Switchboard builders need to meter the current in one phase of a low-voltage busbar without breaking the bar. They need a window-type current transformer that passes an isolated 1 A copy of 600 A to a meter. It works indoors in a cabinet.

Meters get changed while the bar is live, and an open secondary can then reach a dangerous voltage. The secondary must be safe before a screwdriver can get at a terminal screw, with nothing for the fitter to remember. In service the terminal screws must be covered, and sealable with 1.2 mm wire.

It must accept our existing plug-in feet and rail adapter. These fix the body size and need an L-shaped slot in each corner of both faces: 2.1 mm wide at the face (0.5° of draft is allowed), 2 mm in from the outline, with 10 mm legs 10 mm deep. The upright leg runs on to 36.5 mm at 2 mm deep.

This is a mid-priced product: cost matters, but safety comes first. We expect to sell 20,000 a year.

| Target | Limit |
|---|---|
| Rating | 600/1 A, 50 Hz, 7.5 VA, class 1, FS5 |
| Continuous current | 120 % |
| Fault current | 36 kA for 1 s |
| Insulation | 720 V; 3 kV test; 14 mm creepage, bar to secondary |
| Bars | up to three 100 × 10 mm, 10 mm apart; 0.5 to 3 mm play on width |
| Body | 130 × 140 × 50 mm, within 1 mm |
| Height with terminals, closed | 175 mm at most |
| Mass | 1.3 kg at most |
| Connections | two per terminal: wire to 4 mm² in a 3.2 mm ferrule, from either face, or a long-necked M5 fork lug |
| Terminal screws | 2 N m |
| Finger force to uncover or cover | 2 to 10 N |
| Ambient | −20 to +50 °C |

# The design

**What fits beside the bars**

The bar is a one-turn primary, so 1 A out means 600 secondary turns. The burden is 7.5 Ω. With about 2.7 Ω of winding, the core must induce 10.2 V at rated current.

Width is the tight dimension. A 102.5 mm window in a 130 mm body leaves 13.75 mm a side. The outer wall takes 2 mm and the window's tunnel 1.7 mm, so about 10 mm is left for the coil. Tape and wire take 1.9 mm on each face of the core, which leaves about 6 mm for steel. A thick, shallow core is therefore out, and I use the depth instead: 5 mm of build from strip 36 mm wide. At 95 % fill that is 171 mm² of steel, and B = 10.2 / (4.44 × 50 × 600 × 171·10⁻⁶) = 0.45 T.

Five times rated current would ask for 2.2 T, which silicon steel can't carry, so the core saturates and spares the meter. With 6 mm of build the same current asks for only 1.9 T and that protection becomes doubtful.

Stacked laminations would be easier to wind, but they have joints. A total gap of 0.05 mm takes 0.45 / (4π·10⁻⁷) × 0.00005 = 18 ampere-turns at the peak. That is 2 % of the bar's peak of 849, or about 1.2° of phase error where class 1 allows 1°. So the core is a closed ring of 0.27 mm grain-oriented strip, wound on a mandrel, end-welded and annealed.

The strip turns its corners at a 20 mm inside radius. Beside the tunnel the coil has only about 0.5 mm to spare. To keep all of it, the coil's corners begin beyond the tunnel's corners, 31.2 mm from the middle. That asks for an eye at least 2 × (31.2 + 20) = 102.4 mm high. I make it 104 mm high, which also gives the winder's shuttle room.

**The coil**

Wire of 0.67 mm has 0.353 mm² of copper, so 1.2 A is 3.4 A/mm². Enamel brings it to about 0.71 mm, so side by side 600 turns need 426 mm, and the eye is only about 393 mm round inside the tape. The wire therefore goes on in two layers, 1.4 mm thick. Slit strip edges would cut the enamel, so a moulded cap with 1 mm edge radii covers each side of the core. Polyester tape goes under and over the winding.

Filling the case with resin would hold the coil and insulate it. But there is about 0.3 litre of free room, and at 1.2 g/cm³ that adds some 0.36 kg and breaks the mass limit. Four foam pads, 3 mm thick and squeezed to 2 mm, hold the coil instead, with ribs above and below to centre it.

**A window without a short cut to the coil**

The case is two halves in flame-retardant polycarbonate. At 20,000 a year, injection moulds are justified. Parting at mid-depth lets every terminal pocket open toward the seam, so neither mould needs a slide. A deep box with a flat lid would need one for the round bearing in its roof, in which the cover described below turns.

If the tunnel were split at mid-depth too, only its 1.7 mm wall would separate bar from coil along the joint. So the front half carries the whole tunnel. Its last 12.7 mm is a lip about 1 mm thick, which runs inside a sleeve on the rear half. The path over the lip's end, down the lap and across the shoulder is 1.0 + 12.7 + 0.9 = 14.6 mm, even if the weld there leaks.

The halves are ultrasonically welded round the outside tongue and at the sleeve's end. The price is a case that can't be opened for repair.

**Terminals**

From a lowered nut to the top of a lifted screw head, a clamp needs about 16 mm of height. Above the coil the body has 9 mm, so the terminals go into a raised housing, 56.5 × 30.5 × 16 mm.

Each terminal is a 1.2 mm nickel-plated brass plate with two M5 screws, one for each face. Under the plate a steel nut, held from turning by its pocket, rises and squeezes the wire. The clamping force closes through metal, so creep in the plastic can't loosen it. The nut opens to 4.2 mm under the plate. The screws stand inward of the entries, which leaves a straight 3.3 mm lane beside the thread for the 3.2 mm ferrule.

A single wire loads the nut on one side and bends the screw. I estimate 600 to 770 MPa at 2 N m. Class 8.8 yields at 640 MPa, so I buy class 10.9, at 940 MPa. The screw ends in a plain pilot that stays in the nut when the thread has run out, and shoulders under the roof keep the head captive.

**Uncovering must short the secondary**

A loose lid with a separate shorting link relies on memory. A sliding cover could drive a switch, but the screw openings span 45.6 mm. A cover just that long, slid sideways clear of them, would reach 68.4 mm from the middle, past the body's 65 mm and toward the next phase.

A cover that turns a quarter turn stays within the case's width and passes its faces by at most about 8 mm, in mid-turn. Its pivot carries a silver-plated phosphor bronze leaf. Closed, the leaf lies on a plastic track about 0.5 mm clear of both terminal plates, which stand 7.5 V apart at rated current. As the cover turns, two dimples wipe onto tongues of the plates. The dimples run 10 mm from the axis and the tongues begin 3.7 mm to the side, so a leaf set square to the cover would reach them fully only at arcsin (3.7 / 10) = 22°. But the rim of a screw opening shows from about 15°, and a thin blade poked in there could touch the screw's head first. The leaf therefore sits 9° ahead on its pivot, and the dimples make contact between about 9° and 13°. Its arms taper to 1.8 mm, which keeps them clear of the tongues when closed. The first screw's centre clears the cover's edge at about 27°. The leaf is 0.25 mm thick, is bent 0.76 mm from free, and presses with about 3 N on each side.

Two arms moulded on the pivot hold the cover at both ends of its travel. Their noses click into grooves under the roof and must drop 0.7 mm to leave. Each arm is 15.4 mm long and 1.6 mm thick, so root strain is 3 × 1.6 × 0.7 / (2 × 15.4²) = 0.7 %. Glass-filled PBT stands about 1.2 % here. The finger force comes to about 6 N at the cover's end. In the grooves the arms are unloaded, so they don't creep.

**Making and assembling**

Shells, cover, pivot and caps are injection moulded. The terminal plates and the leaf come from progressive dies, and the nuts are cold formed and tapped. Label and pads are die-cut. Both kinds of screw are bought.

The core is capped, taped, wound, varnished and taped again. Screws and nuts go onto the terminal plates. The front shell takes its pads, then the coil over the tunnel, then the terminals, with the leads soldered to their tags. The leaf is hot staked to the pivot, which is laid in its half bearings. The rear shell closes everything and is welded. The cover goes on last, because its skirts would bar the rear shell's way. Its screw disappears under the label.

**Check against the brief**

- Ratio: met, 600 turns. Class 1 is to be tested, above all at low current, where the steel is least permeable. FS5 is to be tested; 2.2 T says it should hold.
- 120 % continuous and +50 °C: to be tested. Copper loss is 1.2² × 2.7 = 3.9 W at 20 °C, and about 4.5 W with the winding at 60 °C. Cold at −20 °C is also to be tested.
- 36 kA for 1 s: to be tested.
- Creepage: met, 14.6 mm. The 720 V rating and 3 kV test are to be tested.
- Bars: met. The window narrows from 102.5 to 101.2 mm, giving 2.5 to 1.2 mm of play. Its least height is 57.7 mm for a 50 mm stack.
- Body: met, 130 × 140 × 50.8 mm over the centring pips. The feet and adapter slots are as given.
- Height: met, 158.1 mm. Open, the cover is 60 mm across the 50 mm depth, and its corners need about 8 mm free on each side as it turns.
- Mass: met by estimate, about 1.1 kg, of which the steel is 0.54 kg.
- Wires: met at nominal sizes, with only 0.1 mm to spare beside the thread, so the fit of real ferrules is to be tested. Fork lugs: fit not shown. The side slot takes a fork up to 10.3 mm wide, with its barrel at least 9.5 mm from the screw's centre; the buyer's lug must be measured against that. The barrel must point down; barrel up, it blocks the cover.
- 2 N m: to be tested with one wire, the screw's worst case.
- Shorted before a screw can be reached: met at nominal sizes. Both dimples make contact by 22 − 9 = 13°, the rim of an opening shows from about 15°, and the screw's centre is clear at 27°. Only 2° separate contact and rim, so a thin blade at the rim is to be tested, with the play of real parts. As drawn, play at the cover's key can take about 1° of that and side play of the plates about as much, so both fits must be tightened before release.
- Nothing to remember: met on opening, as the cover itself works the leaf. Not met on closing: shut before a meter is wired, the cover opens the secondary again. It needs an interlock, or the buyer must say whether a warning on the label is enough.
- Finger force: to be tested. I expect 3 to 9 N over the likely range of friction.
- Screws covered and sealable: met. The seal hole narrows to about 1.5 mm for the 1.2 mm wire.
- Cost at 20,000 a year: not costed. Tools, parts and assembly must be priced before the moulds are ordered.

One more trade-off: without its feet, adapter or a bar holder, nothing fixes the case to the bar.

design.py (build123d, millimetres) builds the pieces and their assembly, and ends with product, the parts list, where each made piece names the folder of its shop programs. Its other words: bodies: what moves as one, the first standing still; joins: how the copies of a body hold; joints: a tree, each at 0 in the pose drawn; after: joints that move first; holds_by: the pair that keeps a setting, or hand, or load; flexible: thin and springy; stops: copies that meet at the end of a range; couples: gears, screws, belts and cables; followers: pushed along until they touch; order: each copy with the way it comes from, and how far; show: about six seconds of the product at work; set: formed after fitting; bends: pressed aside as the other moves; in_place: wound, tied or threaded where it sits; limbs: a latch, tab or flap that bends as part of its piece; yearly: how many are made in a year; spec: the ratings, loads, sizes and flows of such a product; turn: leaves its place by turning; harnesses: wires and cables with their ends, holds and runs, cut to length.

FILE: design.py
"""Window-type current transformer, 600/1 A, whose swivel cover shorts the secondary when it is open."""
from functools import cache
from math import cos, radians, sin, tan

from build123d import *


# Case
WIDTH, HEIGHT, DEPTH, CORNER_R, EDGE_R = 130, 140, 50, 2, 0.8
DRAFT, WINDOW_DRAFT, POCKET_DRAFT = 1, 0.75, 0.5
SEAM = 0.15  # each rim is drawn this far off the middle, as it stands before the weld closes the seam
WALL, THIN_WALL = 2, 1.5
TONGUE, TONGUE_H, TONGUE_PLAY, HOUSING_TONGUE = 0.9, 1.5, 0.15, (-1, 7)  # welding tongue
DIRECTOR = 0.35  # height of the pointed edges that melt in welding
PLAY, RUN_PLAY = 0.1, 0.25
WINDOW_W, WINDOW_H, WINDOW_R = 102.5, 59, 0.8  # CT window for up to three bars 100 x 10
TUNNEL, GROOVE_W, GROOVE_D = 1.7, 2, 1
LAP, LIP = 13, 0.5  # the tunnel ends in a thin lip inside the rear shell's sleeve: over 14 mm of creepage even without their weld
SLOT_W, FOOT_SLOT, ADAPTER_SLOT = 2.1, 10, 36.5  # corner slots for the plug-in feet and rail adapter, which come loose like the bar holder
FOOT_SLOT_D, ADAPTER_SLOT_D = 10, 2
PIP_D, PIP_H, PIP_X, PIP_Y, PIP_PITCH_X, PIP_PITCH_Y = 2, 0.4, 59, 37, 30, 18  # marks for centring the bars
FIELD_W, FIELD_H, FIELD_Y, FIELD_D = 18, 7.5, -51, 0.3  # field for the polarity mark
DIMPLE_D, DIMPLE_Y, GATE_D = 4.5, -45.5, 2  # dimple round the gate's stub
FACE = DEPTH / 2
FLOOR = FACE - WALL
BACKING = FLOOR - THIN_WALL
ROOM_W, ROOM_H = WIDTH - 2 * WALL, HEIGHT - 2 * WALL
CORNER_SLOTS = ((FOOT_SLOT, FOOT_SLOT_D), (ADAPTER_SLOT, ADAPTER_SLOT_D))

# Terminal housing; levels count from the top of the case
HOUSING_W, HOUSING_D, HOUSING_H, HOUSING_R = 56.5, 30.5, 16, 1
RECESS_X, RECESS_LEVELS, RECESS_D = 13.3, (2.8, 9.2), 1.3
ENTRY_X, ENTRY_W, ENTRY_LEVELS, ENTRY_DRAFT = 19.5, 10.5, (4.2, 8.3), 3  # for wires to 4 mm2; the roof lies above the clamping face
TERMINAL_X = 18.8  # inward of the entries, so that a ferrule of 3.2 passes straight beside the thread
NAME_X, NAME_W = 7.5, 9  # fields for the terminals' letters
SEAL_D, SEAL_X, SEAL_LEVEL = 1.8, 26.1, 13.8  # for a sealing wire
GLIDE_X, GLIDE_L, GLIDE_W, GLIDE_H = 12.5, 14.5, 3, 0.15  # rib that steadies the cover when a hand presses on it
LEDGE, SWING_R, REBATE_R = 11, 28.4, 20.3  # cut back where the cover's skirts swing
OPENING_W, OPENING_FLARE, SHOULDER = 8, 8, 1.2  # screw openings
FORK_TOP = 11.2  # side slot for a long-necked M5 fork lug with its barrel down
POCKET_W, POCKET_D, POCKET_FLOOR, FLARE = 12.4, 11.4, -1.5, 0.4
HEAD_ROOM_W, HEAD_ROOM = 10, 14.2  # an undone screw runs out of thread before it meets the roof, with its pilot still in the nut
CHAMBER_W, SHELF_TOP, SHELF_T, TRACK_R, LEAD_IN = 25.2, 7.2, 1.7, 8, 3.5
DETENT_W, DETENT_D, DETENT_RAMP = 0.65, 0.9, 40  # grooves under the roof that hold the cover shut and open
FRONT = HOUSING_D / 2
ROOF = HOUSING_H - WALL

# Terminals
PLATE_T, PLATE_L, PLATE_W, PLATE_TOP, PLATE_R = 1.2, 24, 14.4, 9.3, 0.8
CONTACT_X, CONTACT_START, CONTACT_END, CONTACT_CLEAR = 3.7, 8.5, 2.5, 8.5  # the bridge reaches the tongues when the cover has turned about 11 degrees
TAG_X, TAG_Y, TAG_W, TAG_L, TAG_R, TAG_HOLE = 9, 7.5, 5, 6, 1.2, 1.4
THREAD, PITCH, SCREW_L, THREAD_L, SCREW_LIFT, SCREW_HOLE, SCREW_Y = 5, 0.8, 10, 8, 2.5, 5.3, 6
NUT_W, NUT_L, NUT_T, NUT_R, CLAMP_GAP = 12, 10, 5, 1, 4
TOOTH_R, TOOTH_W, TOOTH_H = 5.5, 0.8, 0.3
PLATE_LEVEL = PLATE_TOP - PLATE_T
NUT_LEVEL = PLATE_LEVEL - CLAMP_GAP - NUT_T
PARTITION_X = TERMINAL_X - TAG_X  # from here to the pocket stands the wall that takes the screws' torque
TAG_FACE = PARTITION_X - TAG_R - PLATE_T

# Cover and label
COVER_L, COVER_T, COVER_GAP, COVER_R, COVER_TURN = 60, 1.8, 0.3, 1.3, 90
SKIRT_T, SKIRT_H, NOTCH_FLARE = 1.3, 5, 1.4
LABEL_L, LABEL_W, LABEL_T, LABEL_R, LABEL_SINK = 45.5, 25.5, 0.1, 1.5, 0.1
ARROW_R, ARROW_SPAN, ARROW_W, ARROW_HEAD, ARROW_D = 27, 28, 0.8, 2.4, 0.25
KEY_L, KEY_W, KEY_H, KEY_R, KEY_FLOOR, KEY_BORE, KEY_HOLE = 8, 6.6, 1.7, 1.2, 1.1, 4.6, 2.4
NOTCH_X = FRONT + PLAY
COVER_LEVEL = HOUSING_H + COVER_GAP

# Pivot and shorting bridge
JOURNAL_D, COLLAR_D, COLLAR_LEVEL, COLLAR_GAP = 11.5, 13.6, 12, 0.05
PIN_D, SPIGOT_D, SPIGOT_END, PILOT_D = 5, 3.5, 5, 1.9
SPRING_R, SPRING_W, SPRING_T, SPRING_SPAN, SPOKE_SPAN, SPRING_ROOT_R = 10.4, 3.4, 1.6, 85, 40, 1.5  # detent arms: 3 to 9 N at the cover's end
NOSE_D, NOSE_BASE, NOSE_H, NOSE_ANGLE = 0.8, 2.8, 1.1, 32
RIDGE_L, RIDGE_W, PEG_X, PEG_D, STAKE_D, STAKE_H = 12.4, 3.6, 4.8, 1.4, 2.4, 0.6
BRIDGE_T, HUB_L, HUB_W, HUB_R, ROOT_W, ROOT_Y, ROOT_R = 0.25, 14, 2.8, 0.3, 7.6, 2.8, 1.2
ARM_L, TIP_W, TIP_R, BEND_Y, BEND_R = 8.1, 1.8, 1.1, 3.5, 1.2
BRIDGE_TURN = 9  # the bridge sits so many degrees ahead of the cover, to short the terminals before a screw opening shows
BEND, BEND_FREE = 6.5, 5  # the arms are formed so many degrees further than they are drawn
WIPER_AT, WIPER_D, WIPER_H = 6.4, 1.2, 0.3  # contact dimples, as shallow as spring-hard strip asks
WIPER_LIFT = 0.2  # how far tracks and tongues lift them from where they are drawn
BRIDGE_HOLE, PEG_HOLE = PIN_D + 2 * PLAY, PEG_D + PLAY
BRIDGE_LEVEL = PLATE_TOP - WIPER_LIFT + (WIPER_AT + WIPER_D / 2) * sin(radians(BEND)) + (BRIDGE_T + WIPER_H) * cos(radians(BEND))

# Core and coil
EYE_W, EYE_H, EYE_R = 110.8, 104, 20
CORE_T, CORE_W, STRIP = 5, 36, 0.27
CAP_T, CAP_R = 1.1, 1
CORE_WRAP, WINDING_T, OUTER_WRAP = 0.3, 1.4, 0.2
COIL_EDGE = 0.3  # a layer's edge radius grows by this share of its build, so that its corners are fuller than round
TURNS, WIRE = 600, 0.67
LEAD_X, LEAD_Y, LEAD_HOLE, LEAD_LENGTHS, WINDING_GAP, WINDING_WEB, VENT_D = 4, 11, 3, (30, 16), 4, 1, 1
COIL_RIB_X, COIL_RIB_END, COIL_PLAY = 30, 4, 0.5
PAD_L, PAD_W, PAD_T, PAD_R = 60, 8, 3, 1
COIL_BUILD = CORE_WRAP + WINDING_T + OUTER_WRAP
COIL_TOP = EYE_H / 2 + CORE_T + COIL_BUILD

UPWARD = (Align.CENTER, Align.MIN)
DOWNWARD = (Align.CENTER, Align.MAX)
STANDING = (Align.CENTER, Align.CENTER, Align.MIN)
HANGING = (Align.CENTER, Align.CENTER, Align.MAX)


# A shell lies on its seam, with the window's middle at the origin, y up the case and z toward its face.
def on_housing(z, level=0):
    """A plane parallel to the seam, with its origin at a level of the housing."""
    return Plane((0, HEIGHT / 2 + level, z))


def from_above(level):
    """A plane across the housing that looks down into it."""
    return Plane.XZ.offset(-HEIGHT / 2 - level)


def corner_shapes(length, wall=0):
    """An L in each corner, with a side leg of this length; with a wall, the boss behind it."""
    with BuildSketch() as shapes:
        with Locations((ROOM_W / 2 + wall / 2, ROOM_H / 2 + wall / 2)):
            Rectangle(FOOT_SLOT + 1.5 * wall, SLOT_W + 1.5 * wall, align=Align.MAX)
            Rectangle(SLOT_W + 1.5 * wall, length + 1.5 * wall, align=Align.MAX)
        mirror(about=Plane.YZ)
        mirror(about=Plane.XZ)
    return shapes.sketch


def window_outline(grow=0):
    return RectangleRounded(WINDOW_W + 2 * grow, WINDOW_H + 2 * grow, WINDOW_R + grow / 4, mode=Mode.PRIVATE)


def tongue_outline(grow=0):
    """Along the inner half of the wall, and up both walls of each terminal pocket."""
    low, high = HOUSING_TONGUE
    with BuildSketch() as outline:
        RectangleRounded(ROOM_W + 2 * (TONGUE + grow), ROOM_H + 2 * (TONGUE + grow), TONGUE + grow)
        Rectangle(ROOM_W - 2 * grow, ROOM_H - 2 * grow, mode=Mode.SUBTRACT)
        with Locations((0, HEIGHT / 2)):
            Rectangle(HOUSING_W - 2 * grow, 4 * WALL, mode=Mode.SUBTRACT)
        with Locations((0, (HEIGHT + low + high) / 2)):
            for span in (PARTITION_X + TERMINAL_X - POCKET_W / 2, TERMINAL_X + (POCKET_W + HOUSING_W) / 2):
                with GridLocations(span, 0, 2, 1):
                    Rectangle(TONGUE + 2 * grow, high - low + 2 * grow)
    return outline.sketch


@cache
def shell_outside():
    """Either shell before it is hollowed and gets its window."""
    with BuildPart() as body:
        with BuildSketch(on_housing(SEAM)):
            RectangleRounded(HOUSING_W, 2 * HOUSING_H, HOUSING_R)
        extrude(amount=FRONT - SEAM, taper=DRAFT)
        fillet(body.faces().sort_by(Axis.Z)[-1].edges(), HOUSING_R / 2)
        with BuildSketch(Plane.XY.offset(SEAM)):
            RectangleRounded(WIDTH, HEIGHT, CORNER_R)
        extrude(amount=FACE - SEAM, taper=DRAFT)
        fillet(body.faces().sort_by(Axis.Z)[-1].edges(), EDGE_R)

        # Face: groove round the window, corner slots, centring pips, mark field and gate
        face = Plane.XY.offset(FACE)
        with BuildSketch(face):
            add(window_outline(TUNNEL + GROOVE_W))
            add(window_outline(TUNNEL), mode=Mode.SUBTRACT)
        extrude(amount=-GROOVE_D, mode=Mode.SUBTRACT)
        for length, depth in CORNER_SLOTS:
            with BuildSketch(face):
                add(corner_shapes(length))
            extrude(amount=-depth, taper=POCKET_DRAFT, mode=Mode.SUBTRACT)
        for grid in ((PIP_PITCH_X, 2 * PIP_Y, 3, 2), (2 * PIP_X, PIP_PITCH_Y, 2, 3)):
            with Locations(face), GridLocations(*grid):
                Cone(PIP_D / 2, PIP_D / 4, PIP_H, align=STANDING)
        with BuildSketch(face):
            with Locations((0, FIELD_Y)):
                Rectangle(FIELD_W, FIELD_H)
            with Locations((0, DIMPLE_Y)):
                Circle(DIMPLE_D / 2)
        extrude(amount=-FIELD_D, mode=Mode.SUBTRACT)
        with Locations((0, DIMPLE_Y, FACE - FIELD_D)):
            Cylinder(GATE_D / 2, FIELD_D + PIP_H, align=STANDING)

        # Housing: recesses, letter fields, wire entries, seal holes and glide rib
        low, high = RECESS_LEVELS
        with BuildSketch(on_housing(FRONT, low)):
            with Locations((RECESS_X, 0)):
                Rectangle(HOUSING_W / 2, high - low, align=Align.MIN)
            mirror(about=Plane.YZ)
        extrude(amount=-RECESS_D, taper=DRAFT, mode=Mode.SUBTRACT)
        with BuildSketch(on_housing(FRONT, low)):
            with GridLocations(2 * NAME_X, 0, 2, 1):
                Rectangle(NAME_W, high - low, align=UPWARD)
        extrude(amount=-FIELD_D, mode=Mode.SUBTRACT)
        low, high = ENTRY_LEVELS
        with BuildSketch(on_housing(FRONT - RECESS_D, low)):
            with GridLocations(2 * ENTRY_X, 0, 2, 1):
                Rectangle(ENTRY_W, high - low, align=UPWARD)
        extrude(amount=POCKET_D + RECESS_D - FRONT, taper=ENTRY_DRAFT, mode=Mode.SUBTRACT)
        with BuildSketch(on_housing(FRONT, SEAL_LEVEL)):
            with GridLocations(2 * SEAL_X, 0, 2, 1):
                Circle(SEAL_D / 2)
        extrude(amount=-FRONT, taper=POCKET_DRAFT, mode=Mode.SUBTRACT)
        with BuildSketch(on_housing(SEAM, HOUSING_H + GLIDE_H)):
            with Locations((GLIDE_X, 0)):
                Rectangle(GLIDE_W, 1, align=DOWNWARD)
        extrude(amount=GLIDE_L - SEAM, taper=POCKET_DRAFT)

        # Room for the cover's skirts; the rebate's wall is the closing stop
        with BuildSketch(Plane((0, HEIGHT / 2 + LEDGE, 0), x_dir=(1, 0, 0), z_dir=(0, 1, tan(radians(DRAFT))))):
            Rectangle(HOUSING_W, HOUSING_D, align=Align.MAX)
            with BuildSketch(mode=Mode.SUBTRACT):
                Circle(SWING_R)
                Rectangle(2 * SWING_R, 2 * (FRONT - SKIRT_T - PLAY), mode=Mode.INTERSECT)
                Circle(REBATE_R)
        extrude(amount=HOUSING_H, dir=(0, 1, 0), mode=Mode.SUBTRACT)
    return body.part


@cache
def shell_rooms():
    # What is hollow in either shell
    with BuildPart() as rooms:
        with BuildSketch(Plane.XY.offset(SEAM)):
            Rectangle(ROOM_W, ROOM_H)
        extrude(amount=FLOOR - SEAM, taper=POCKET_DRAFT)

        # Plastic stays behind the slots and the window's groove, and as ribs that centre the coil
        floor = Plane.XY.offset(FLOOR)
        for length, depth in CORNER_SLOTS:
            with BuildSketch(floor):
                add(corner_shapes(length, THIN_WALL))
            extrude(amount=WALL - depth - THIN_WALL, taper=POCKET_DRAFT, mode=Mode.SUBTRACT)
        with BuildSketch(floor):
            add(window_outline(TUNNEL + GROOVE_W + THIN_WALL))
        extrude(amount=BACKING - FLOOR, taper=DRAFT, mode=Mode.SUBTRACT)
        with BuildSketch(floor):
            with GridLocations(2 * COIL_RIB_X, HEIGHT / 2 + COIL_TOP + COIL_PLAY, 2, 2):
                Rectangle(THIN_WALL, HEIGHT / 2 - COIL_TOP - COIL_PLAY)
        extrude(amount=COIL_RIB_END - FLOOR, taper=POCKET_DRAFT, mode=Mode.SUBTRACT)

        # A tray closes each terminal pocket from below
        with BuildSketch(on_housing(FLOOR)):
            with GridLocations(2 * TERMINAL_X, 0, 2, 1):
                Rectangle(POCKET_W + 2 * WALL, THIN_WALL - POCKET_FLOOR, align=DOWNWARD)
        extrude(amount=SEAM - FLOOR, taper=POCKET_DRAFT, mode=Mode.SUBTRACT)

        # Bridge chamber, the shelf for the pivot's pin, and the bridge's track with its lead-in
        back = FRONT - WALL
        with BuildSketch(on_housing(SEAM, ROOF)):
            Rectangle(2 * PARTITION_X, HOUSING_H + WALL, align=DOWNWARD)
            Rectangle(CHAMBER_W, ROOF - PLATE_LEVEL + PLAY, align=DOWNWARD)
        extrude(amount=back - SEAM, taper=POCKET_DRAFT)
        with BuildSketch(on_housing(back, SHELF_TOP)):
            Rectangle(2 * (TAG_FACE - RUN_PLAY), SHELF_T, align=DOWNWARD)
        extrude(amount=SEAM - back, taper=POCKET_DRAFT, mode=Mode.SUBTRACT)
        with BuildSketch(on_housing(back, PLATE_TOP)):
            Rectangle(2 * (CONTACT_X - RUN_PLAY), PLATE_TOP - SHELF_TOP + SHELF_T / 2, align=DOWNWARD)
        extrude(amount=TRACK_R - LEAD_IN - back, taper=POCKET_DRAFT, mode=Mode.SUBTRACT)
        with BuildSketch(Plane.YZ):
            with Locations((HEIGHT / 2 + PLATE_TOP, TRACK_R)):
                Polygon((0, 0), (SHELF_TOP - PLATE_TOP, -LEAD_IN), (0, -LEAD_IN), align=None)
        extrude(amount=CONTACT_X, both=True)

        # Detent grooves: one from the seam to the back, one along the seam
        mouth = DETENT_W + 4 * DETENT_D / tan(radians(DETENT_RAMP))
        with BuildSketch(on_housing(SEAM, ROOF)):
            groove = Trapezoid(mouth, 2 * DETENT_D, DETENT_RAMP)
        extrude(amount=back - SEAM, taper=POCKET_DRAFT)
        with BuildSketch(Plane((0, HEIGHT / 2 + ROOF, 0), x_dir=(0, 0, -1), z_dir=(1, 0, 0))):
            add(groove)
        extrude(amount=CHAMBER_W / 2 - RUN_PLAY, both=True)

        # Terminal pockets: for the nuts, the plate with its flared mouth, and a fork lug
        edge = TERMINAL_X + PLATE_W / 2 + RUN_PLAY
        for inner, outer, low, high, depth, draft in (
            (TERMINAL_X - POCKET_W / 2, TERMINAL_X + POCKET_W / 2, POCKET_FLOOR, PLATE_LEVEL + PLATE_T / 2, POCKET_D, POCKET_DRAFT),
            (PARTITION_X, edge, PLATE_LEVEL - PLAY, PLATE_TOP + 1.5 * PLAY, PLATE_L / 2 + RUN_PLAY, POCKET_DRAFT),
            (PARTITION_X - WALL, edge + FLARE, PLATE_LEVEL - PLAY - FLARE, PLATE_TOP + PLAY + FLARE, SEAM + 3 * FLARE, 25),
            (TERMINAL_X, HOUSING_W, PLATE_TOP - 2 * PLAY, FORK_TOP, POCKET_D - RUN_PLAY, POCKET_DRAFT),
        ):
            with BuildSketch(on_housing(SEAM, low)):
                with Locations((inner, 0)):
                    Rectangle(outer - inner, high - low, align=Align.MIN)
                mirror(about=Plane.YZ)
            extrude(amount=depth - SEAM, taper=draft)

        # Room for the screws' heads, under shoulders that keep them captive
        with BuildSketch(on_housing(SEAM, HEAD_ROOM)) as heads:
            with GridLocations(2 * TERMINAL_X, 0, 2, 1):
                Rectangle(HEAD_ROOM_W, HEAD_ROOM - PLATE_LEVEL, align=DOWNWARD)
            chamfer(heads.vertices().group_by(Axis.Y)[-1], SHOULDER)
        extrude(amount=POCKET_D - RUN_PLAY - SEAM, taper=POCKET_DRAFT)

        # Screw openings and the pivot's two half bearings
        with BuildSketch(from_above(HOUSING_H)):
            with GridLocations(2 * TERMINAL_X, 0, 2, 1):
                SlotCenterToCenter(2 * SCREW_Y, OPENING_W, rotation=90)
        extrude(amount=HOUSING_H - FORK_TOP, taper=OPENING_FLARE)
        for diameter, level in ((JOURNAL_D, HOUSING_H), (SPIGOT_D, PLATE_LEVEL)):
            with BuildSketch(from_above(level)):
                with Locations((0, SEAM)):
                    Circle((diameter + RUN_PLAY) / 2)
            extrude(amount=2 * WALL)
    return rooms.part


@cache
def window():
    with BuildPart() as bore:
        with BuildSketch(Plane.XY.offset(FACE)):
            add(window_outline())
        extrude(amount=2 * SEAM - DEPTH, taper=WINDOW_DRAFT)
    return bore.part


@cache
def make_front_shell():
    """Carries the whole tunnel, so that no seam faces the bars."""
    with BuildPart() as shell:
        add(shell_outside())
        add(shell_rooms(), mode=Mode.SUBTRACT)
        for grow, start, end in ((TUNNEL, FLOOR, LAP - FACE), (LIP, LAP - FACE, 2 * SEAM - FACE)):
            with BuildSketch(Plane.XY.offset(start)):
                add(window_outline(grow))
            extrude(amount=end - start, taper=POCKET_DRAFT)
        add(window(), mode=Mode.SUBTRACT)
        with BuildSketch(Plane.XY.offset(SEAM)):
            add(tongue_outline())
        extrude(amount=-SEAM - TONGUE_H)
        chamfer(shell.edges().filter_by_position(Axis.Z, -TONGUE_H - PLAY, PLAY - TONGUE_H), DIRECTOR)
    return shell.part


@cache
def make_rear_shell():
    # Its sleeve laps round the tunnel's lip; the sleeve's pointed end is welded to the tunnel's shoulder
    with BuildPart() as shell:
        add(shell_outside())
        add(shell_rooms(), mode=Mode.SUBTRACT)
        with BuildSketch(Plane.XY.offset(FLOOR)):
            add(window_outline(TUNNEL))
        extrude(amount=WALL - LAP, taper=POCKET_DRAFT)
        with BuildSketch(Plane.XY.offset(FACE - LAP)):
            add(window_outline(LIP + TONGUE_PLAY))
        extrude(amount=LAP, taper=POCKET_DRAFT, mode=Mode.SUBTRACT)
        chamfer(shell.faces().filter_by(Axis.Z).sort_by_distance((WINDOW_W / 2 + LIP, 0, FACE - LAP))[0].edges(), DIRECTOR)
        with BuildSketch():
            add(tongue_outline(TONGUE_PLAY))
        extrude(amount=TONGUE_H, mode=Mode.SUBTRACT)
    return shell.part


@cache
def cover_room():
    """The hollow under the cover. Skirts stay at both ends and at two opposite corners."""
    end, side = COVER_L / 2 - SKIRT_T, FRONT - SKIRT_T
    with BuildPart() as room:
        with BuildSketch(Plane.XY.offset(-SKIRT_H)):
            with PolarLocations(0, 2):
                Polygon((-end, 0), (-end, -side), (SKIRT_T - NOTCH_X, -side), (SKIRT_T - NOTCH_X, -HOUSING_D), (end, -HOUSING_D), (end, 0), align=None)
        extrude(amount=SKIRT_H, taper=POCKET_DRAFT)
    return room.part


@cache
def make_cover():
    """Its plate lies on z = 0."""
    with BuildPart() as cover:
        with BuildSketch(Plane.XY.offset(-SKIRT_H)):
            RectangleRounded(COVER_L, HOUSING_D, COVER_R)
        extrude(amount=SKIRT_H + COVER_T, taper=DRAFT)
        fillet(cover.faces().sort_by(Axis.Z)[-1].edges(), EDGE_R)
        add(cover_room(), mode=Mode.SUBTRACT)

        # Notches clear the screws when open; the short skirts' ends are the opening stop
        edge, floor = -FRONT - SKIRT_T, -FRONT + SKIRT_T
        with BuildSketch(Plane.XY.offset(-SKIRT_H)):
            with PolarLocations(0, 2):
                Polygon((-NOTCH_X, edge), (NOTCH_X + NOTCH_FLARE, edge), (NOTCH_X - NOTCH_FLARE, floor), (-NOTCH_X, floor), align=None)
        extrude(amount=SKIRT_H + COVER_T, taper=-DRAFT, mode=Mode.SUBTRACT)

        # Key with the screw's seat; oblong, so that the cover can't be fitted a quarter turn wrong
        with BuildSketch():
            RectangleRounded(KEY_L, KEY_W, KEY_R)
        extrude(amount=-KEY_H)
        with Locations((0, 0, COVER_T)):
            CounterBoreHole(KEY_HOLE / 2, KEY_BORE / 2, COVER_T + KEY_H - KEY_FLOOR)

        # Label recess, turning arrows and seal holes
        with BuildSketch(Plane.XY.offset(COVER_T)):
            RectangleRounded(LABEL_L + 2 * RUN_PLAY, LABEL_W + 2 * RUN_PLAY, LABEL_R + RUN_PLAY)
        extrude(amount=-LABEL_SINK, mode=Mode.SUBTRACT)
        with BuildLine(mode=Mode.PRIVATE):
            shaft = CenterArc((0, 0), ARROW_R, -ARROW_SPAN / 2, ARROW_SPAN)
        with BuildSketch(Plane.XY.offset(COVER_T)):
            with PolarLocations(0, 2):
                SlotArc(shaft, ARROW_W)
            with PolarLocations(ARROW_R, 2, ARROW_SPAN / 2):
                RegularPolygon(ARROW_HEAD / 2, 3, rotation=90)
        extrude(amount=-ARROW_D, mode=Mode.SUBTRACT)
        for side in (-1, 1):
            with Locations((side * SEAL_X, side * FRONT, SEAL_LEVEL - COVER_LEVEL)):
                Cylinder(SEAL_D / 2, 4 * SKIRT_T, rotation=(90, 0, 0), mode=Mode.SUBTRACT)
    return cover.part


def make_label():
    with BuildPart() as label:
        with BuildSketch():
            RectangleRounded(LABEL_L, LABEL_W, LABEL_R)
        extrude(amount=LABEL_T)
    return label.part


def make_pivot(staked=True):
    # Held between the roof and the shelf. It carries the bridge on two staked pegs; z counts from the top of the case
    with BuildPart() as pivot:
        for diameter, low, high in ((JOURNAL_D, COLLAR_LEVEL, HOUSING_H), (COLLAR_D, COLLAR_LEVEL, ROOF - COLLAR_GAP),
                                    (PIN_D, SHELF_TOP + PLAY, ROOF), (SPIGOT_D, SPIGOT_END, ROOF)):
            with BuildSketch(Plane.XY.offset(low)):
                Circle(diameter / 2)
            extrude(amount=high - low)

        # Two springy arms, whose noses click into the roof's grooves
        with BuildLine(mode=Mode.PRIVATE):
            spring = CenterArc((0, 0), SPRING_R, NOSE_ANGLE - 90, -SPRING_SPAN - SPOKE_SPAN)
        root = spring @ (SPRING_SPAN / (SPRING_SPAN + SPOKE_SPAN))
        with BuildSketch(Plane.XY.offset(COLLAR_LEVEL)) as arms:
            with PolarLocations(0, 2):
                SlotArc(spring, SPRING_W)
                Polygon((0, 0), spring @ 1, root, align=None)
            fillet([arms.vertices().sort_by_distance(side * root)[0] for side in (-1, 1)], SPRING_ROOT_R)
        extrude(amount=SPRING_T)
        with Locations((0, 0, COLLAR_LEVEL + SPRING_T)), PolarLocations(SPRING_R, 2, NOSE_ANGLE - 90):
            Cone(NOSE_BASE / 2, NOSE_D / 2, NOSE_H, align=STANDING)

        # The bridge's seat and pegs, and the socket for the cover's key
        seat = Plane.XY.offset(BRIDGE_LEVEL).rotated((0, 0, NOSE_ANGLE + BRIDGE_TURN))
        with BuildSketch(seat):
            Rectangle(RIDGE_L, RIDGE_W)
        extrude(amount=COLLAR_LEVEL - BRIDGE_LEVEL)
        with Locations(seat), GridLocations(2 * PEG_X, 0, 2, 1):
            Cylinder(PEG_D / 2, BRIDGE_T if staked else BRIDGE_T + STAKE_H * (STAKE_D / PEG_D) ** 2, align=HANGING)
            if staked:
                with Locations((0, 0, -BRIDGE_T)):
                    Cylinder(STAKE_D / 2, STAKE_H, align=HANGING)
        with BuildSketch(Plane.XY.offset(COVER_LEVEL)):
            RectangleRounded(KEY_L + PLAY, KEY_W + PLAY, KEY_R, rotation=NOSE_ANGLE)
        extrude(amount=-KEY_H, mode=Mode.SUBTRACT)
        with Locations((0, 0, COVER_LEVEL)):
            Hole(PILOT_D / 2)
    return pivot.part


def rounded(corners):
    """A flat face through corners (x, y, radius)."""
    with BuildSketch() as flat:
        Polygon(*[corner[:2] for corner in corners], align=None)
        for x, y, radius in corners:
            if radius:
                fillet(flat.vertices().sort_by_distance((x, y))[0], radius)
    return flat.sketch


def bridge_quarter(tip):
    """Corners of the bridge in the flat, from the hub's end to the arm's tip at y = tip."""
    return [(HUB_L / 2, HUB_W / 2, HUB_R), (ROOT_W / 2, ROOT_Y, ROOT_R), (TIP_W / 2, tip, TIP_R)]


def make_shorting_bridge():
    # A leaf with two tapered arms and a contact dimple on each, drawn a little into what it presses on
    quarter = bridge_quarter(BEND_Y + ARM_L)
    half = quarter + [(-x, y, r) for x, y, r in reversed(quarter)]
    flat = rounded(half + [(-x, -y, r) for x, y, r in half])
    bend = Axis((0, BEND_Y, BRIDGE_T + BEND_R), (1, 0, 0))
    arm = Plane(Pos(bend.position) * Rot(BEND, 0, 0) * Pos(0, 0, -BRIDGE_T - BEND_R))
    with BuildPart() as bridge:
        with BuildSketch():
            add(flat)
            Rectangle(2 * HUB_L, 2 * BEND_Y, mode=Mode.INTERSECT)
            Circle(BRIDGE_HOLE / 2, mode=Mode.SUBTRACT)
            with GridLocations(2 * PEG_X, 0, 2, 1):
                Circle(PEG_HOLE / 2, mode=Mode.SUBTRACT)
        extrude(amount=BRIDGE_T)
        revolve(bridge.faces().sort_by(Axis.Y)[-1], bend, BEND)
        with BuildSketch(arm):
            with Locations((0, -BEND_Y)):
                add(flat)
            Rectangle(HUB_L, 2 * ARM_L, align=UPWARD, mode=Mode.INTERSECT)
        extrude(amount=BRIDGE_T)
        for level, mode in ((BRIDGE_T, Mode.ADD), (0, Mode.SUBTRACT)):
            with Locations(arm), Locations((0, WIPER_AT, level)):
                Cone(WIPER_D / 2 + WIPER_H, WIPER_D / 2, WIPER_H, align=STANDING, mode=mode)
        mirror(about=Plane.XZ)
    return bridge.part


def plate_outline(tag):
    """Corners of the terminal plate in the flat, with the solder tag reaching to x = -tag."""
    x, y, r = PLATE_W / 2, PLATE_L / 2, PLATE_R
    tip, clear = CONTACT_X - TERMINAL_X, CONTACT_CLEAR - TERMINAL_X
    near, far, tag_r = TAG_Y - TAG_W / 2, TAG_Y + TAG_W / 2, r if tag > TAG_X else 0
    return [(x, -y, r), (x, y, r), (-x, y, r), (-x, far, r), (-tag, far, tag_r), (-tag, near, tag_r), (-x, near, r),
            (-x, CONTACT_END, r), (clear, CONTACT_END, r), (clear, -CONTACT_END, r), (tip, -CONTACT_START, r), (tip, -y, r)]


def make_terminal_plate():
    # Takes two screws; the bridge wipes onto its tongue when the cover opens
    with BuildPart() as plate:
        with BuildSketch():
            add(rounded(plate_outline(TAG_X)))
            with GridLocations(0, 2 * SCREW_Y, 1, 2):
                Circle(SCREW_HOLE / 2, mode=Mode.SUBTRACT)
        extrude(amount=PLATE_T)
        root = plate.faces().filter_by(Axis.X).sort_by_distance((-TAG_X, TAG_Y, PLATE_T / 2))[0]
        revolve(root, Axis((-TAG_X, 0, -TAG_R), (0, -1, 0)), 90)
        with BuildSketch(Plane.YZ.offset(-TAG_X - TAG_R)) as tag:
            with Locations((TAG_Y, -TAG_R)):
                Rectangle(TAG_W, TAG_L, align=DOWNWARD)
            fillet(tag.vertices().group_by(Axis.Y)[0], PLATE_R)
            with Locations((TAG_Y, TAG_W / 2 - TAG_R - TAG_L)):
                Circle(TAG_HOLE / 2, mode=Mode.SUBTRACT)
        extrude(amount=-PLATE_T)
    return plate.part


def make_pressure_nut():
    # Rises on its screw and squeezes the wire against the plate; its ring tooth bites the wire and keeps it by the screw
    with BuildPart() as nut:
        with BuildSketch(Plane.XZ):
            with Locations((THREAD / 2, 0)):
                Rectangle(NUT_W, NUT_T, align=Align.MIN)
            with Locations((TOOTH_R, NUT_T)):
                Trapezoid(TOOTH_W, TOOTH_H, 45, align=UPWARD)
        revolve(axis=Axis.Z)
        with BuildSketch():
            RectangleRounded(NUT_W, NUT_L, NUT_R)
        extrude(amount=2 * NUT_T, mode=Mode.INTERSECT)
    return nut.part


def pan_screw(d, head_d, head_h, slot, tip):
    """tip: (r, z) from the axis to where the full thread begins."""
    with BuildPart() as screw:
        with BuildSketch(Plane.XZ):
            Polygon(*tip, (d / 2, 0), (head_d / 2, 0), (head_d / 2, 0.45 * head_h), (0.3 * head_d, head_h), (0, head_h), align=None)
        revolve(axis=Axis.Z)
        with BuildSketch(Plane.XY.offset(head_h)):
            Rectangle(slot, d / 5)
            Rectangle(d / 5, head_d / 2)
        extrude(amount=-head_h / 2, mode=Mode.SUBTRACT)
    return screw.part


def make_terminal_screw():
    # The plain pilot stays in the nut when the thread has run out
    pilot, cone = 1.9, 0.6
    tip = [(0, -SCREW_L), (pilot, -SCREW_L), (pilot, -THREAD_L - cone), (THREAD / 2, -THREAD_L)]
    return pan_screw(THREAD, head_d=9.5, head_h=3, slot=10, tip=tip)


def make_cover_screw():
    return pan_screw(2.2, head_d=4.2, head_h=1.8, slot=2.1, tip=[(0, -9.5), (0.2, -9.5), (1.1, -7.7)])


def core_outline(build=0):
    with BuildSketch() as outline:
        RectangleRounded(EYE_W + 2 * (CORE_T + build), EYE_H + 2 * (CORE_T + build), EYE_R + CORE_T + build)
        RectangleRounded(EYE_W - 2 * build, EYE_H - 2 * build, EYE_R - build, mode=Mode.SUBTRACT)
    return outline.sketch


def make_core():
    with BuildPart() as core:
        extrude(core_outline(), CORE_W / 2, both=True)
    return core.part


def make_core_cap():
    # Covers the strip's slit edges and gives tape and wire a round corner
    with BuildPart() as cap:
        extrude(core_outline(), CAP_T)
        fillet(cap.faces().sort_by(Axis.Z)[-1].edges(), CAP_R)
    return cap.part


@cache
def ring(build):
    # The capped core with a layer of this thickness all round it
    with BuildPart() as body:
        extrude(core_outline(build), CORE_W / 2 + CAP_T + build, both=True)
        fillet([edge for face in body.faces().filter_by(Axis.Z) for edge in face.edges()], CAP_R + COIL_EDGE * build)
    return body.part


def make_core_wrap():
    with BuildPart() as wrap:
        add(ring(CORE_WRAP))
        add(ring(0), mode=Mode.SUBTRACT)
        with BuildSketch(), Locations((0, (EYE_H + CORE_T) / 2)):
            Circle(VENT_D / 2)
        extrude(amount=FACE, mode=Mode.SUBTRACT)
    return wrap.part


def make_winding():
    # The gap between first and last turn runs right round the core; the two webs drawn across it are not wound
    with BuildPart() as winding:
        add(ring(CORE_WRAP + WINDING_T))
        add(ring(CORE_WRAP), mode=Mode.SUBTRACT)
        with BuildSketch(Plane.XZ):
            with GridLocations(0, FACE + WINDING_WEB, 1, 2):
                Rectangle(WINDING_GAP, FACE)
        extrude(amount=-COIL_TOP, mode=Mode.SUBTRACT)
    return winding.part


def make_outer_wrap():
    # Polyester tape; the leads come out between its laps, drawn as two holes
    with BuildPart() as wrap:
        add(ring(COIL_BUILD))
        add(ring(CORE_WRAP + WINDING_T), mode=Mode.SUBTRACT)
        with BuildSketch(Plane.XZ.offset(-COIL_TOP)):
            with Locations((-LEAD_X, -LEAD_Y), (LEAD_X, -LEAD_Y)):
                Circle(LEAD_HOLE / 2)
        extrude(amount=WINDING_T, mode=Mode.SUBTRACT)
    return wrap.part


def make_coil_pad():
    # Self-adhesive foam, drawn at its free thickness; the coil squeezes it by a third
    with BuildPart() as pad:
        with BuildSketch():
            RectangleRounded(PAD_L, PAD_W, PAD_R)
        extrude(amount=PAD_T)
    return pad.part


HALF_TURN = Rot(0, 0, 180)
FRONT_PLACE = Pos(0, 0, HEIGHT / 2) * Rot(90, 0, 0)
REAR_PLACE = HALF_TURN * FRONT_PLACE
PIVOT_PLACE = Pos(0, 0, HEIGHT) * Rot(0, 0, -NOSE_ANGLE)
SCREWS = [(x, y) for x in (-TERMINAL_X, TERMINAL_X) for y in (-SCREW_Y, SCREW_Y)]

if __name__ == "__main__":
    plate, nut, screw, cap, pad = make_terminal_plate(), make_pressure_nut(), make_terminal_screw(), make_core_cap(), make_coil_pad()
    pads = [Pos(0, side * (EYE_H + CORE_T) / 2, FLOOR - PAD_T) for side in (-1, 1)]
    assembly = Compound(children=[
        FRONT_PLACE * make_front_shell(),  # Front shell-1
        REAR_PLACE * make_rear_shell(),  # Rear shell-1
        FRONT_PLACE * make_core(),  # Core-1
        *[shell * Pos(0, 0, CORE_W / 2) * cap for shell in (FRONT_PLACE, REAR_PLACE)],  # Core cap
        FRONT_PLACE * make_core_wrap(),  # Core wrap-1
        FRONT_PLACE * make_winding(),  # Winding-1
        FRONT_PLACE * make_outer_wrap(),  # Outer wrap-1
        *[shell * place * pad for shell in (FRONT_PLACE, REAR_PLACE) for place in pads],  # Coil pad
        HALF_TURN * Pos(TERMINAL_X, 0, HEIGHT + PLATE_LEVEL) * plate,  # Terminal plate-1
        Pos(TERMINAL_X, 0, HEIGHT + PLATE_LEVEL) * plate,  # Terminal plate-2
        *[Pos(x, y, HEIGHT + PLATE_TOP) * screw for x, y in SCREWS],  # Terminal screw
        *[Pos(x, y, HEIGHT + NUT_LEVEL) * nut for x, y in SCREWS],  # Pressure nut
        PIVOT_PLACE * make_pivot(),  # Pivot-1
        Pos(0, 0, HEIGHT + BRIDGE_LEVEL) * Rot(0, 0, BRIDGE_TURN) * Rot(0, 180, 0) * make_shorting_bridge(),  # Shorting bridge-1
        Pos(0, 0, HEIGHT + COVER_LEVEL) * make_cover(),  # Cover-1
        Pos(0, 0, HEIGHT + COVER_LEVEL - KEY_H + KEY_FLOOR) * make_cover_screw(),  # Cover screw-1
        Pos(0, 0, HEIGHT + COVER_LEVEL + COVER_T - LABEL_SINK) * make_label(),  # Label-1
    ])

GREY, BLUE = "#9a9e9c plastic", "#1c3553 plastic"
CLAMPS = range(1, len(SCREWS) + 1)
TAG_AT = (TAG_FACE + PLATE_T / 2, TAG_Y, HEIGHT + PLATE_LEVEL - TAG_R - TAG_L)
LEAD_Z = HEIGHT / 2 + COIL_TOP - OUTER_WRAP
NUT_RANGE = [POCKET_FLOOR + PLAY - NUT_LEVEL, CLAMP_GAP - TOOTH_H]
SCREW_RANGE = [360 * travel / PITCH for travel in NUT_RANGE]
SPRING_ROOT_X, SPRING_EDGE = SPRING_R / 2, COLLAR_D / 2 + PLAY
DETENTS = (("front detent", -1, "Front shell-1"), ("rear detent", 1, "Rear shell-1"))


def detent_limb(name, side):
    root = PIVOT_PLACE * Pos(side * SPRING_ROOT_X, side * SPRING_R, COLLAR_LEVEL + SPRING_T / 2)
    return {"name": name, "of": "Pivot-1", "at": list(root.position), "axis": list(-side * root.y_axis.direction), "range": [0, 4.5],
            "box": [[side * SPRING_ROOT_X, side * SPRING_EDGE, COLLAR_LEVEL - PLAY], [-side * SPRING_R, side * FRONT, HOUSING_H]]}


def terminal_steps(n):
    first, second = 2 * n - 1, 2 * n
    return {"group": f"terminal {n}", "steps": [
        {"put": [f"Terminal plate-{n}"]},
        {"put": [f"Terminal screw-{first}", f"Terminal screw-{second}"], "from": [0, 0, 1], "travel": 12},
        {"put": [f"Pressure nut-{first}", f"Pressure nut-{second}"], "from": [0, 0, -1], "travel": 8}]}


product = {
    "name": "Window-type current transformer 600/1 A",
    "yearly": 20000,
    "pieces": {
        "Front shell": {"folder": "front_shell", "material": "PC V0", "finish": GREY},
        "Rear shell": {"folder": "rear_shell", "material": "PC V0", "finish": GREY},
        "Cover": {"folder": "cover", "material": "PC V0", "finish": BLUE},
        "Label": {"folder": "label", "material": "polyester film", "finish": "white plastic"},
        "Pivot": {"folder": "pivot", "material": "PBT-GF30 V0", "finish": "black plastic", "set": True},
        "Shorting bridge": {"folder": "shorting_bridge", "material": "phosphor bronze", "finish": "silver", "flexible": True},
        "Terminal plate": {"folder": "terminal_plate", "material": "brass C260", "finish": "nickel"},
        "Pressure nut": {"folder": "pressure_nut", "material": "cold-heading steel C10C", "finish": "zinc steel"},
        "Core": {"folder": "core", "material": "grain-oriented electrical steel", "finish": "steel"},
        "Core cap": {"folder": "core_cap", "material": "PBT-GF30 V0", "finish": "black plastic"},
        "Core wrap": {"folder": "core_wrap", "material": "insulation winding", "finish": "#e8e2c8 plastic"},
        "Winding": {"folder": "winding", "material": "copper winding", "finish": "copper"},
        "Outer wrap": {"folder": "outer_wrap", "material": "insulation winding", "finish": "#d8b830 plastic"},
        "Coil pad": {"folder": "coil_pad", "material": "foam", "finish": "black rubber"},
        "Terminal screw": {"bought": f"terminal screw M{THREAD}x{SCREW_L}, class 10.9, cross and slot pan head, pilot tip, locking patch",
                           "material": "steel", "finish": "zinc steel", "grams": 2.6,
                           "threads": [{"male": True, "d": THREAD, "pitch": PITCH, "from": [0, 0, 0], "to": [0, 0, -THREAD_L]}]},
        "Cover screw": {"bought": "TAPPING 2.2x9.5"},
    },
    "bodies": {
        "case": ["Front shell-1", "Rear shell-1"],
        "cover": ["Cover-1", "Label-1", "Cover screw-1", "Pivot-1", "Shorting bridge-1"],
        **{f"screw {n}": [f"Terminal screw-{n}"] for n in CLAMPS},
        **{f"nut {n}": [f"Pressure nut-{n}"] for n in CLAMPS},
    },
    "joins": [
        ["Front shell-1", "Rear shell-1", "weld"],  # ultrasonic, at the tongue and round the tunnel
        ["Pivot-1", "Shorting bridge-1", "stake"],
        *[[f"Core cap-{n}", "Core-1", "glue"] for n in (1, 2)],
        # The coil's layers are held by being wound on, and by varnish and the tapes' stuck ends
        ["Core wrap-1", "Core-1", "glue"],
        ["Winding-1", "Core wrap-1", "glue"],
        ["Outer wrap-1", "Winding-1", "glue"],
        *[[f"Coil pad-{n}", "Front shell-1" if n < 3 else "Rear shell-1", "glue"] for n in range(1, 5)],
        ["Label-1", "Cover-1", "glue"],
    ],
    "joints": [
        {"name": "cover", "type": "hinge", "on": "case", "moves": "cover", "at": [0, 0, HEIGHT + ROOF], "axis": [0, 0, 1], "range": [0, COVER_TURN],
         "holds_by": ["Pivot-1", "Front shell-1"]},
        *[{"name": f"screw {n}", "type": "turn-slide", "on": "case", "moves": f"screw {n}", "at": [x, y, HEIGHT + PLATE_TOP], "axis": [0, 0, -1],
           "range": {"turn": SCREW_RANGE, "slide": [-SCREW_LIFT, 0]}, "after": {"cover": COVER_TURN}} for n, (x, y) in zip(CLAMPS, SCREWS)],
        *[{"name": f"nut {n}", "type": "slide", "on": "case", "moves": f"nut {n}", "at": [x, y, HEIGHT + NUT_LEVEL], "axis": [0, 0, 1],
           "range": NUT_RANGE} for n, (x, y) in zip(CLAMPS, SCREWS)],
    ],
    "limbs": [detent_limb(name, side) for name, side, _ in DETENTS],
    "followers": [{"joint": name, "between": [name, shell], "toward": -1} for name, _, shell in DETENTS],
    "couples": [{"follows": f"nut {n}", "drive": f"screw {n}.turn", "ratio": PITCH / 360,
                 "between": [f"Pressure nut-{n}", f"Terminal screw-{n}"]} for n in CLAMPS],
    "stops": [
        *[{"joint": "cover", "at": at, "between": ["Cover-1", "Front shell-1"]} for at in (0, COVER_TURN)],
        *[{"joint": f"screw {n}.slide", "at": at, "between": [f"Terminal screw-{n}", stop]} for n in CLAMPS
          for at, stop in ((0, f"Terminal plate-{(n + 1) // 2}"), (-SCREW_LIFT, "Front shell-1" if n % 2 else "Rear shell-1"))],
        *[{"joint": f"nut {n}", "at": NUT_RANGE[0], "between": [f"Pressure nut-{n}", "Front shell-1" if n % 2 else "Rear shell-1"]} for n in CLAMPS],
        *[{"joint": f"nut {n}", "at": NUT_RANGE[1], "between": [f"Pressure nut-{n}", f"Terminal plate-{(n + 1) // 2}"]} for n in CLAMPS],
    ],
    "bends": [["Shorting bridge-1", other] for other in ("Front shell-1", "Rear shell-1", "Terminal plate-1", "Terminal plate-2")],
    "harnesses": [{
        "name": "Secondary leads", "after": "@coil",
        "ends": {
            "start": {"on": "Winding-1", "by": "lead", "at": [-LEAD_X, LEAD_Y, LEAD_Z], "out": [0, 0, 1]},
            "finish": {"on": "Winding-1", "by": "lead", "at": [LEAD_X, LEAD_Y, LEAD_Z], "out": [0, 0, 1]},
            "s1": {"on": "Terminal plate-1", "by": "solder", "at": [-TAG_AT[0], -TAG_AT[1], TAG_AT[2]], "out": [0, 0, -1]},
            "s2": {"on": "Terminal plate-2", "by": "solder", "at": list(TAG_AT), "out": [0, 0, -1], "after": "@terminal 2"},
        },
        "runs": [["start", LEAD_LENGTHS[0], "s1"], ["finish", LEAD_LENGTHS[1], "s2"]],
        "wires": [["S1", "start.1", "s1.1", "AWG20 PTFE red", 1.2], ["S2", "finish.1", "s2.1", "AWG20 PTFE black", 1.2]],
    }],
    "order": [
        {"put": ["Front shell-1"]},
        {"put": ["Coil pad-1", "Coil pad-2"], "from": [0, 1, 0], "travel": 55},
        {"group": "coil", "steps": [
            {"put": ["Core-1"]},
            {"put": ["Core cap-1"], "from": [0, -1, 0], "travel": 10},
            {"put": ["Core cap-2"], "from": [0, 1, 0], "travel": 10},
            {"put": ["Core wrap-1"], "in_place": "wound"},
            {"put": ["Winding-1"], "in_place": "wound"},
            {"put": ["Outer wrap-1"], "in_place": "wound"}]},
        {"put": ["@coil"], "from": [0, 1, 0], "travel": 55},
        terminal_steps(1),
        {"put": ["@terminal 1"], "from": [0, 1, 0], "travel": 45},
        terminal_steps(2),
        {"put": ["@terminal 2"], "from": [0, 1, 0], "travel": 45},
        {"group": "switch", "steps": [{"put": ["Shorting bridge-1"]}, {"put": ["Pivot-1"], "from": [0, 0, 1], "travel": 8}]},
        {"put": ["@switch"], "from": [0, 1, 0], "travel": 45},
        {"group": "lid", "steps": [{"put": ["Rear shell-1"]}, {"put": ["Coil pad-3", "Coil pad-4"], "from": [0, -1, 0], "travel": 30}]},
        {"put": ["@lid"], "from": [0, 1, 0], "travel": 35},
        {"put": ["Cover-1"], "from": [0, 0, 1], "travel": 12},
        {"put": ["Cover screw-1"], "from": [0, 0, 1], "travel": 12},
        {"put": ["Label-1"], "from": [0, 0, 1], "travel": 5},
    ],
    "show": [
        {"move": {"cover": COVER_TURN}, "seconds": 1.5},
        {"move": {f"screw {n}.turn": SCREW_RANGE[1] for n in CLAMPS}, "seconds": 3},
        {"move": {"cover": 0}, "seconds": 1.5},
    ],
    "spec": {
        "size": [WIDTH, DEPTH, 158], "grams": 1100,
        # Ratings of the bar in the window; the secondary gives 1 A into 7.5 VA, and the loss is at 120% of that current
        "volts": 720, "amps": 600, "hz": 50, "ka": 36, "watts_lost": 4.5, "cooling": "AN", "ip": 20,
        "mates": [["Front shell-1", "CT window 100"]],
        "loads": [{"joint": "screw 1.turn", "newton_metres": 2}],
    },
}
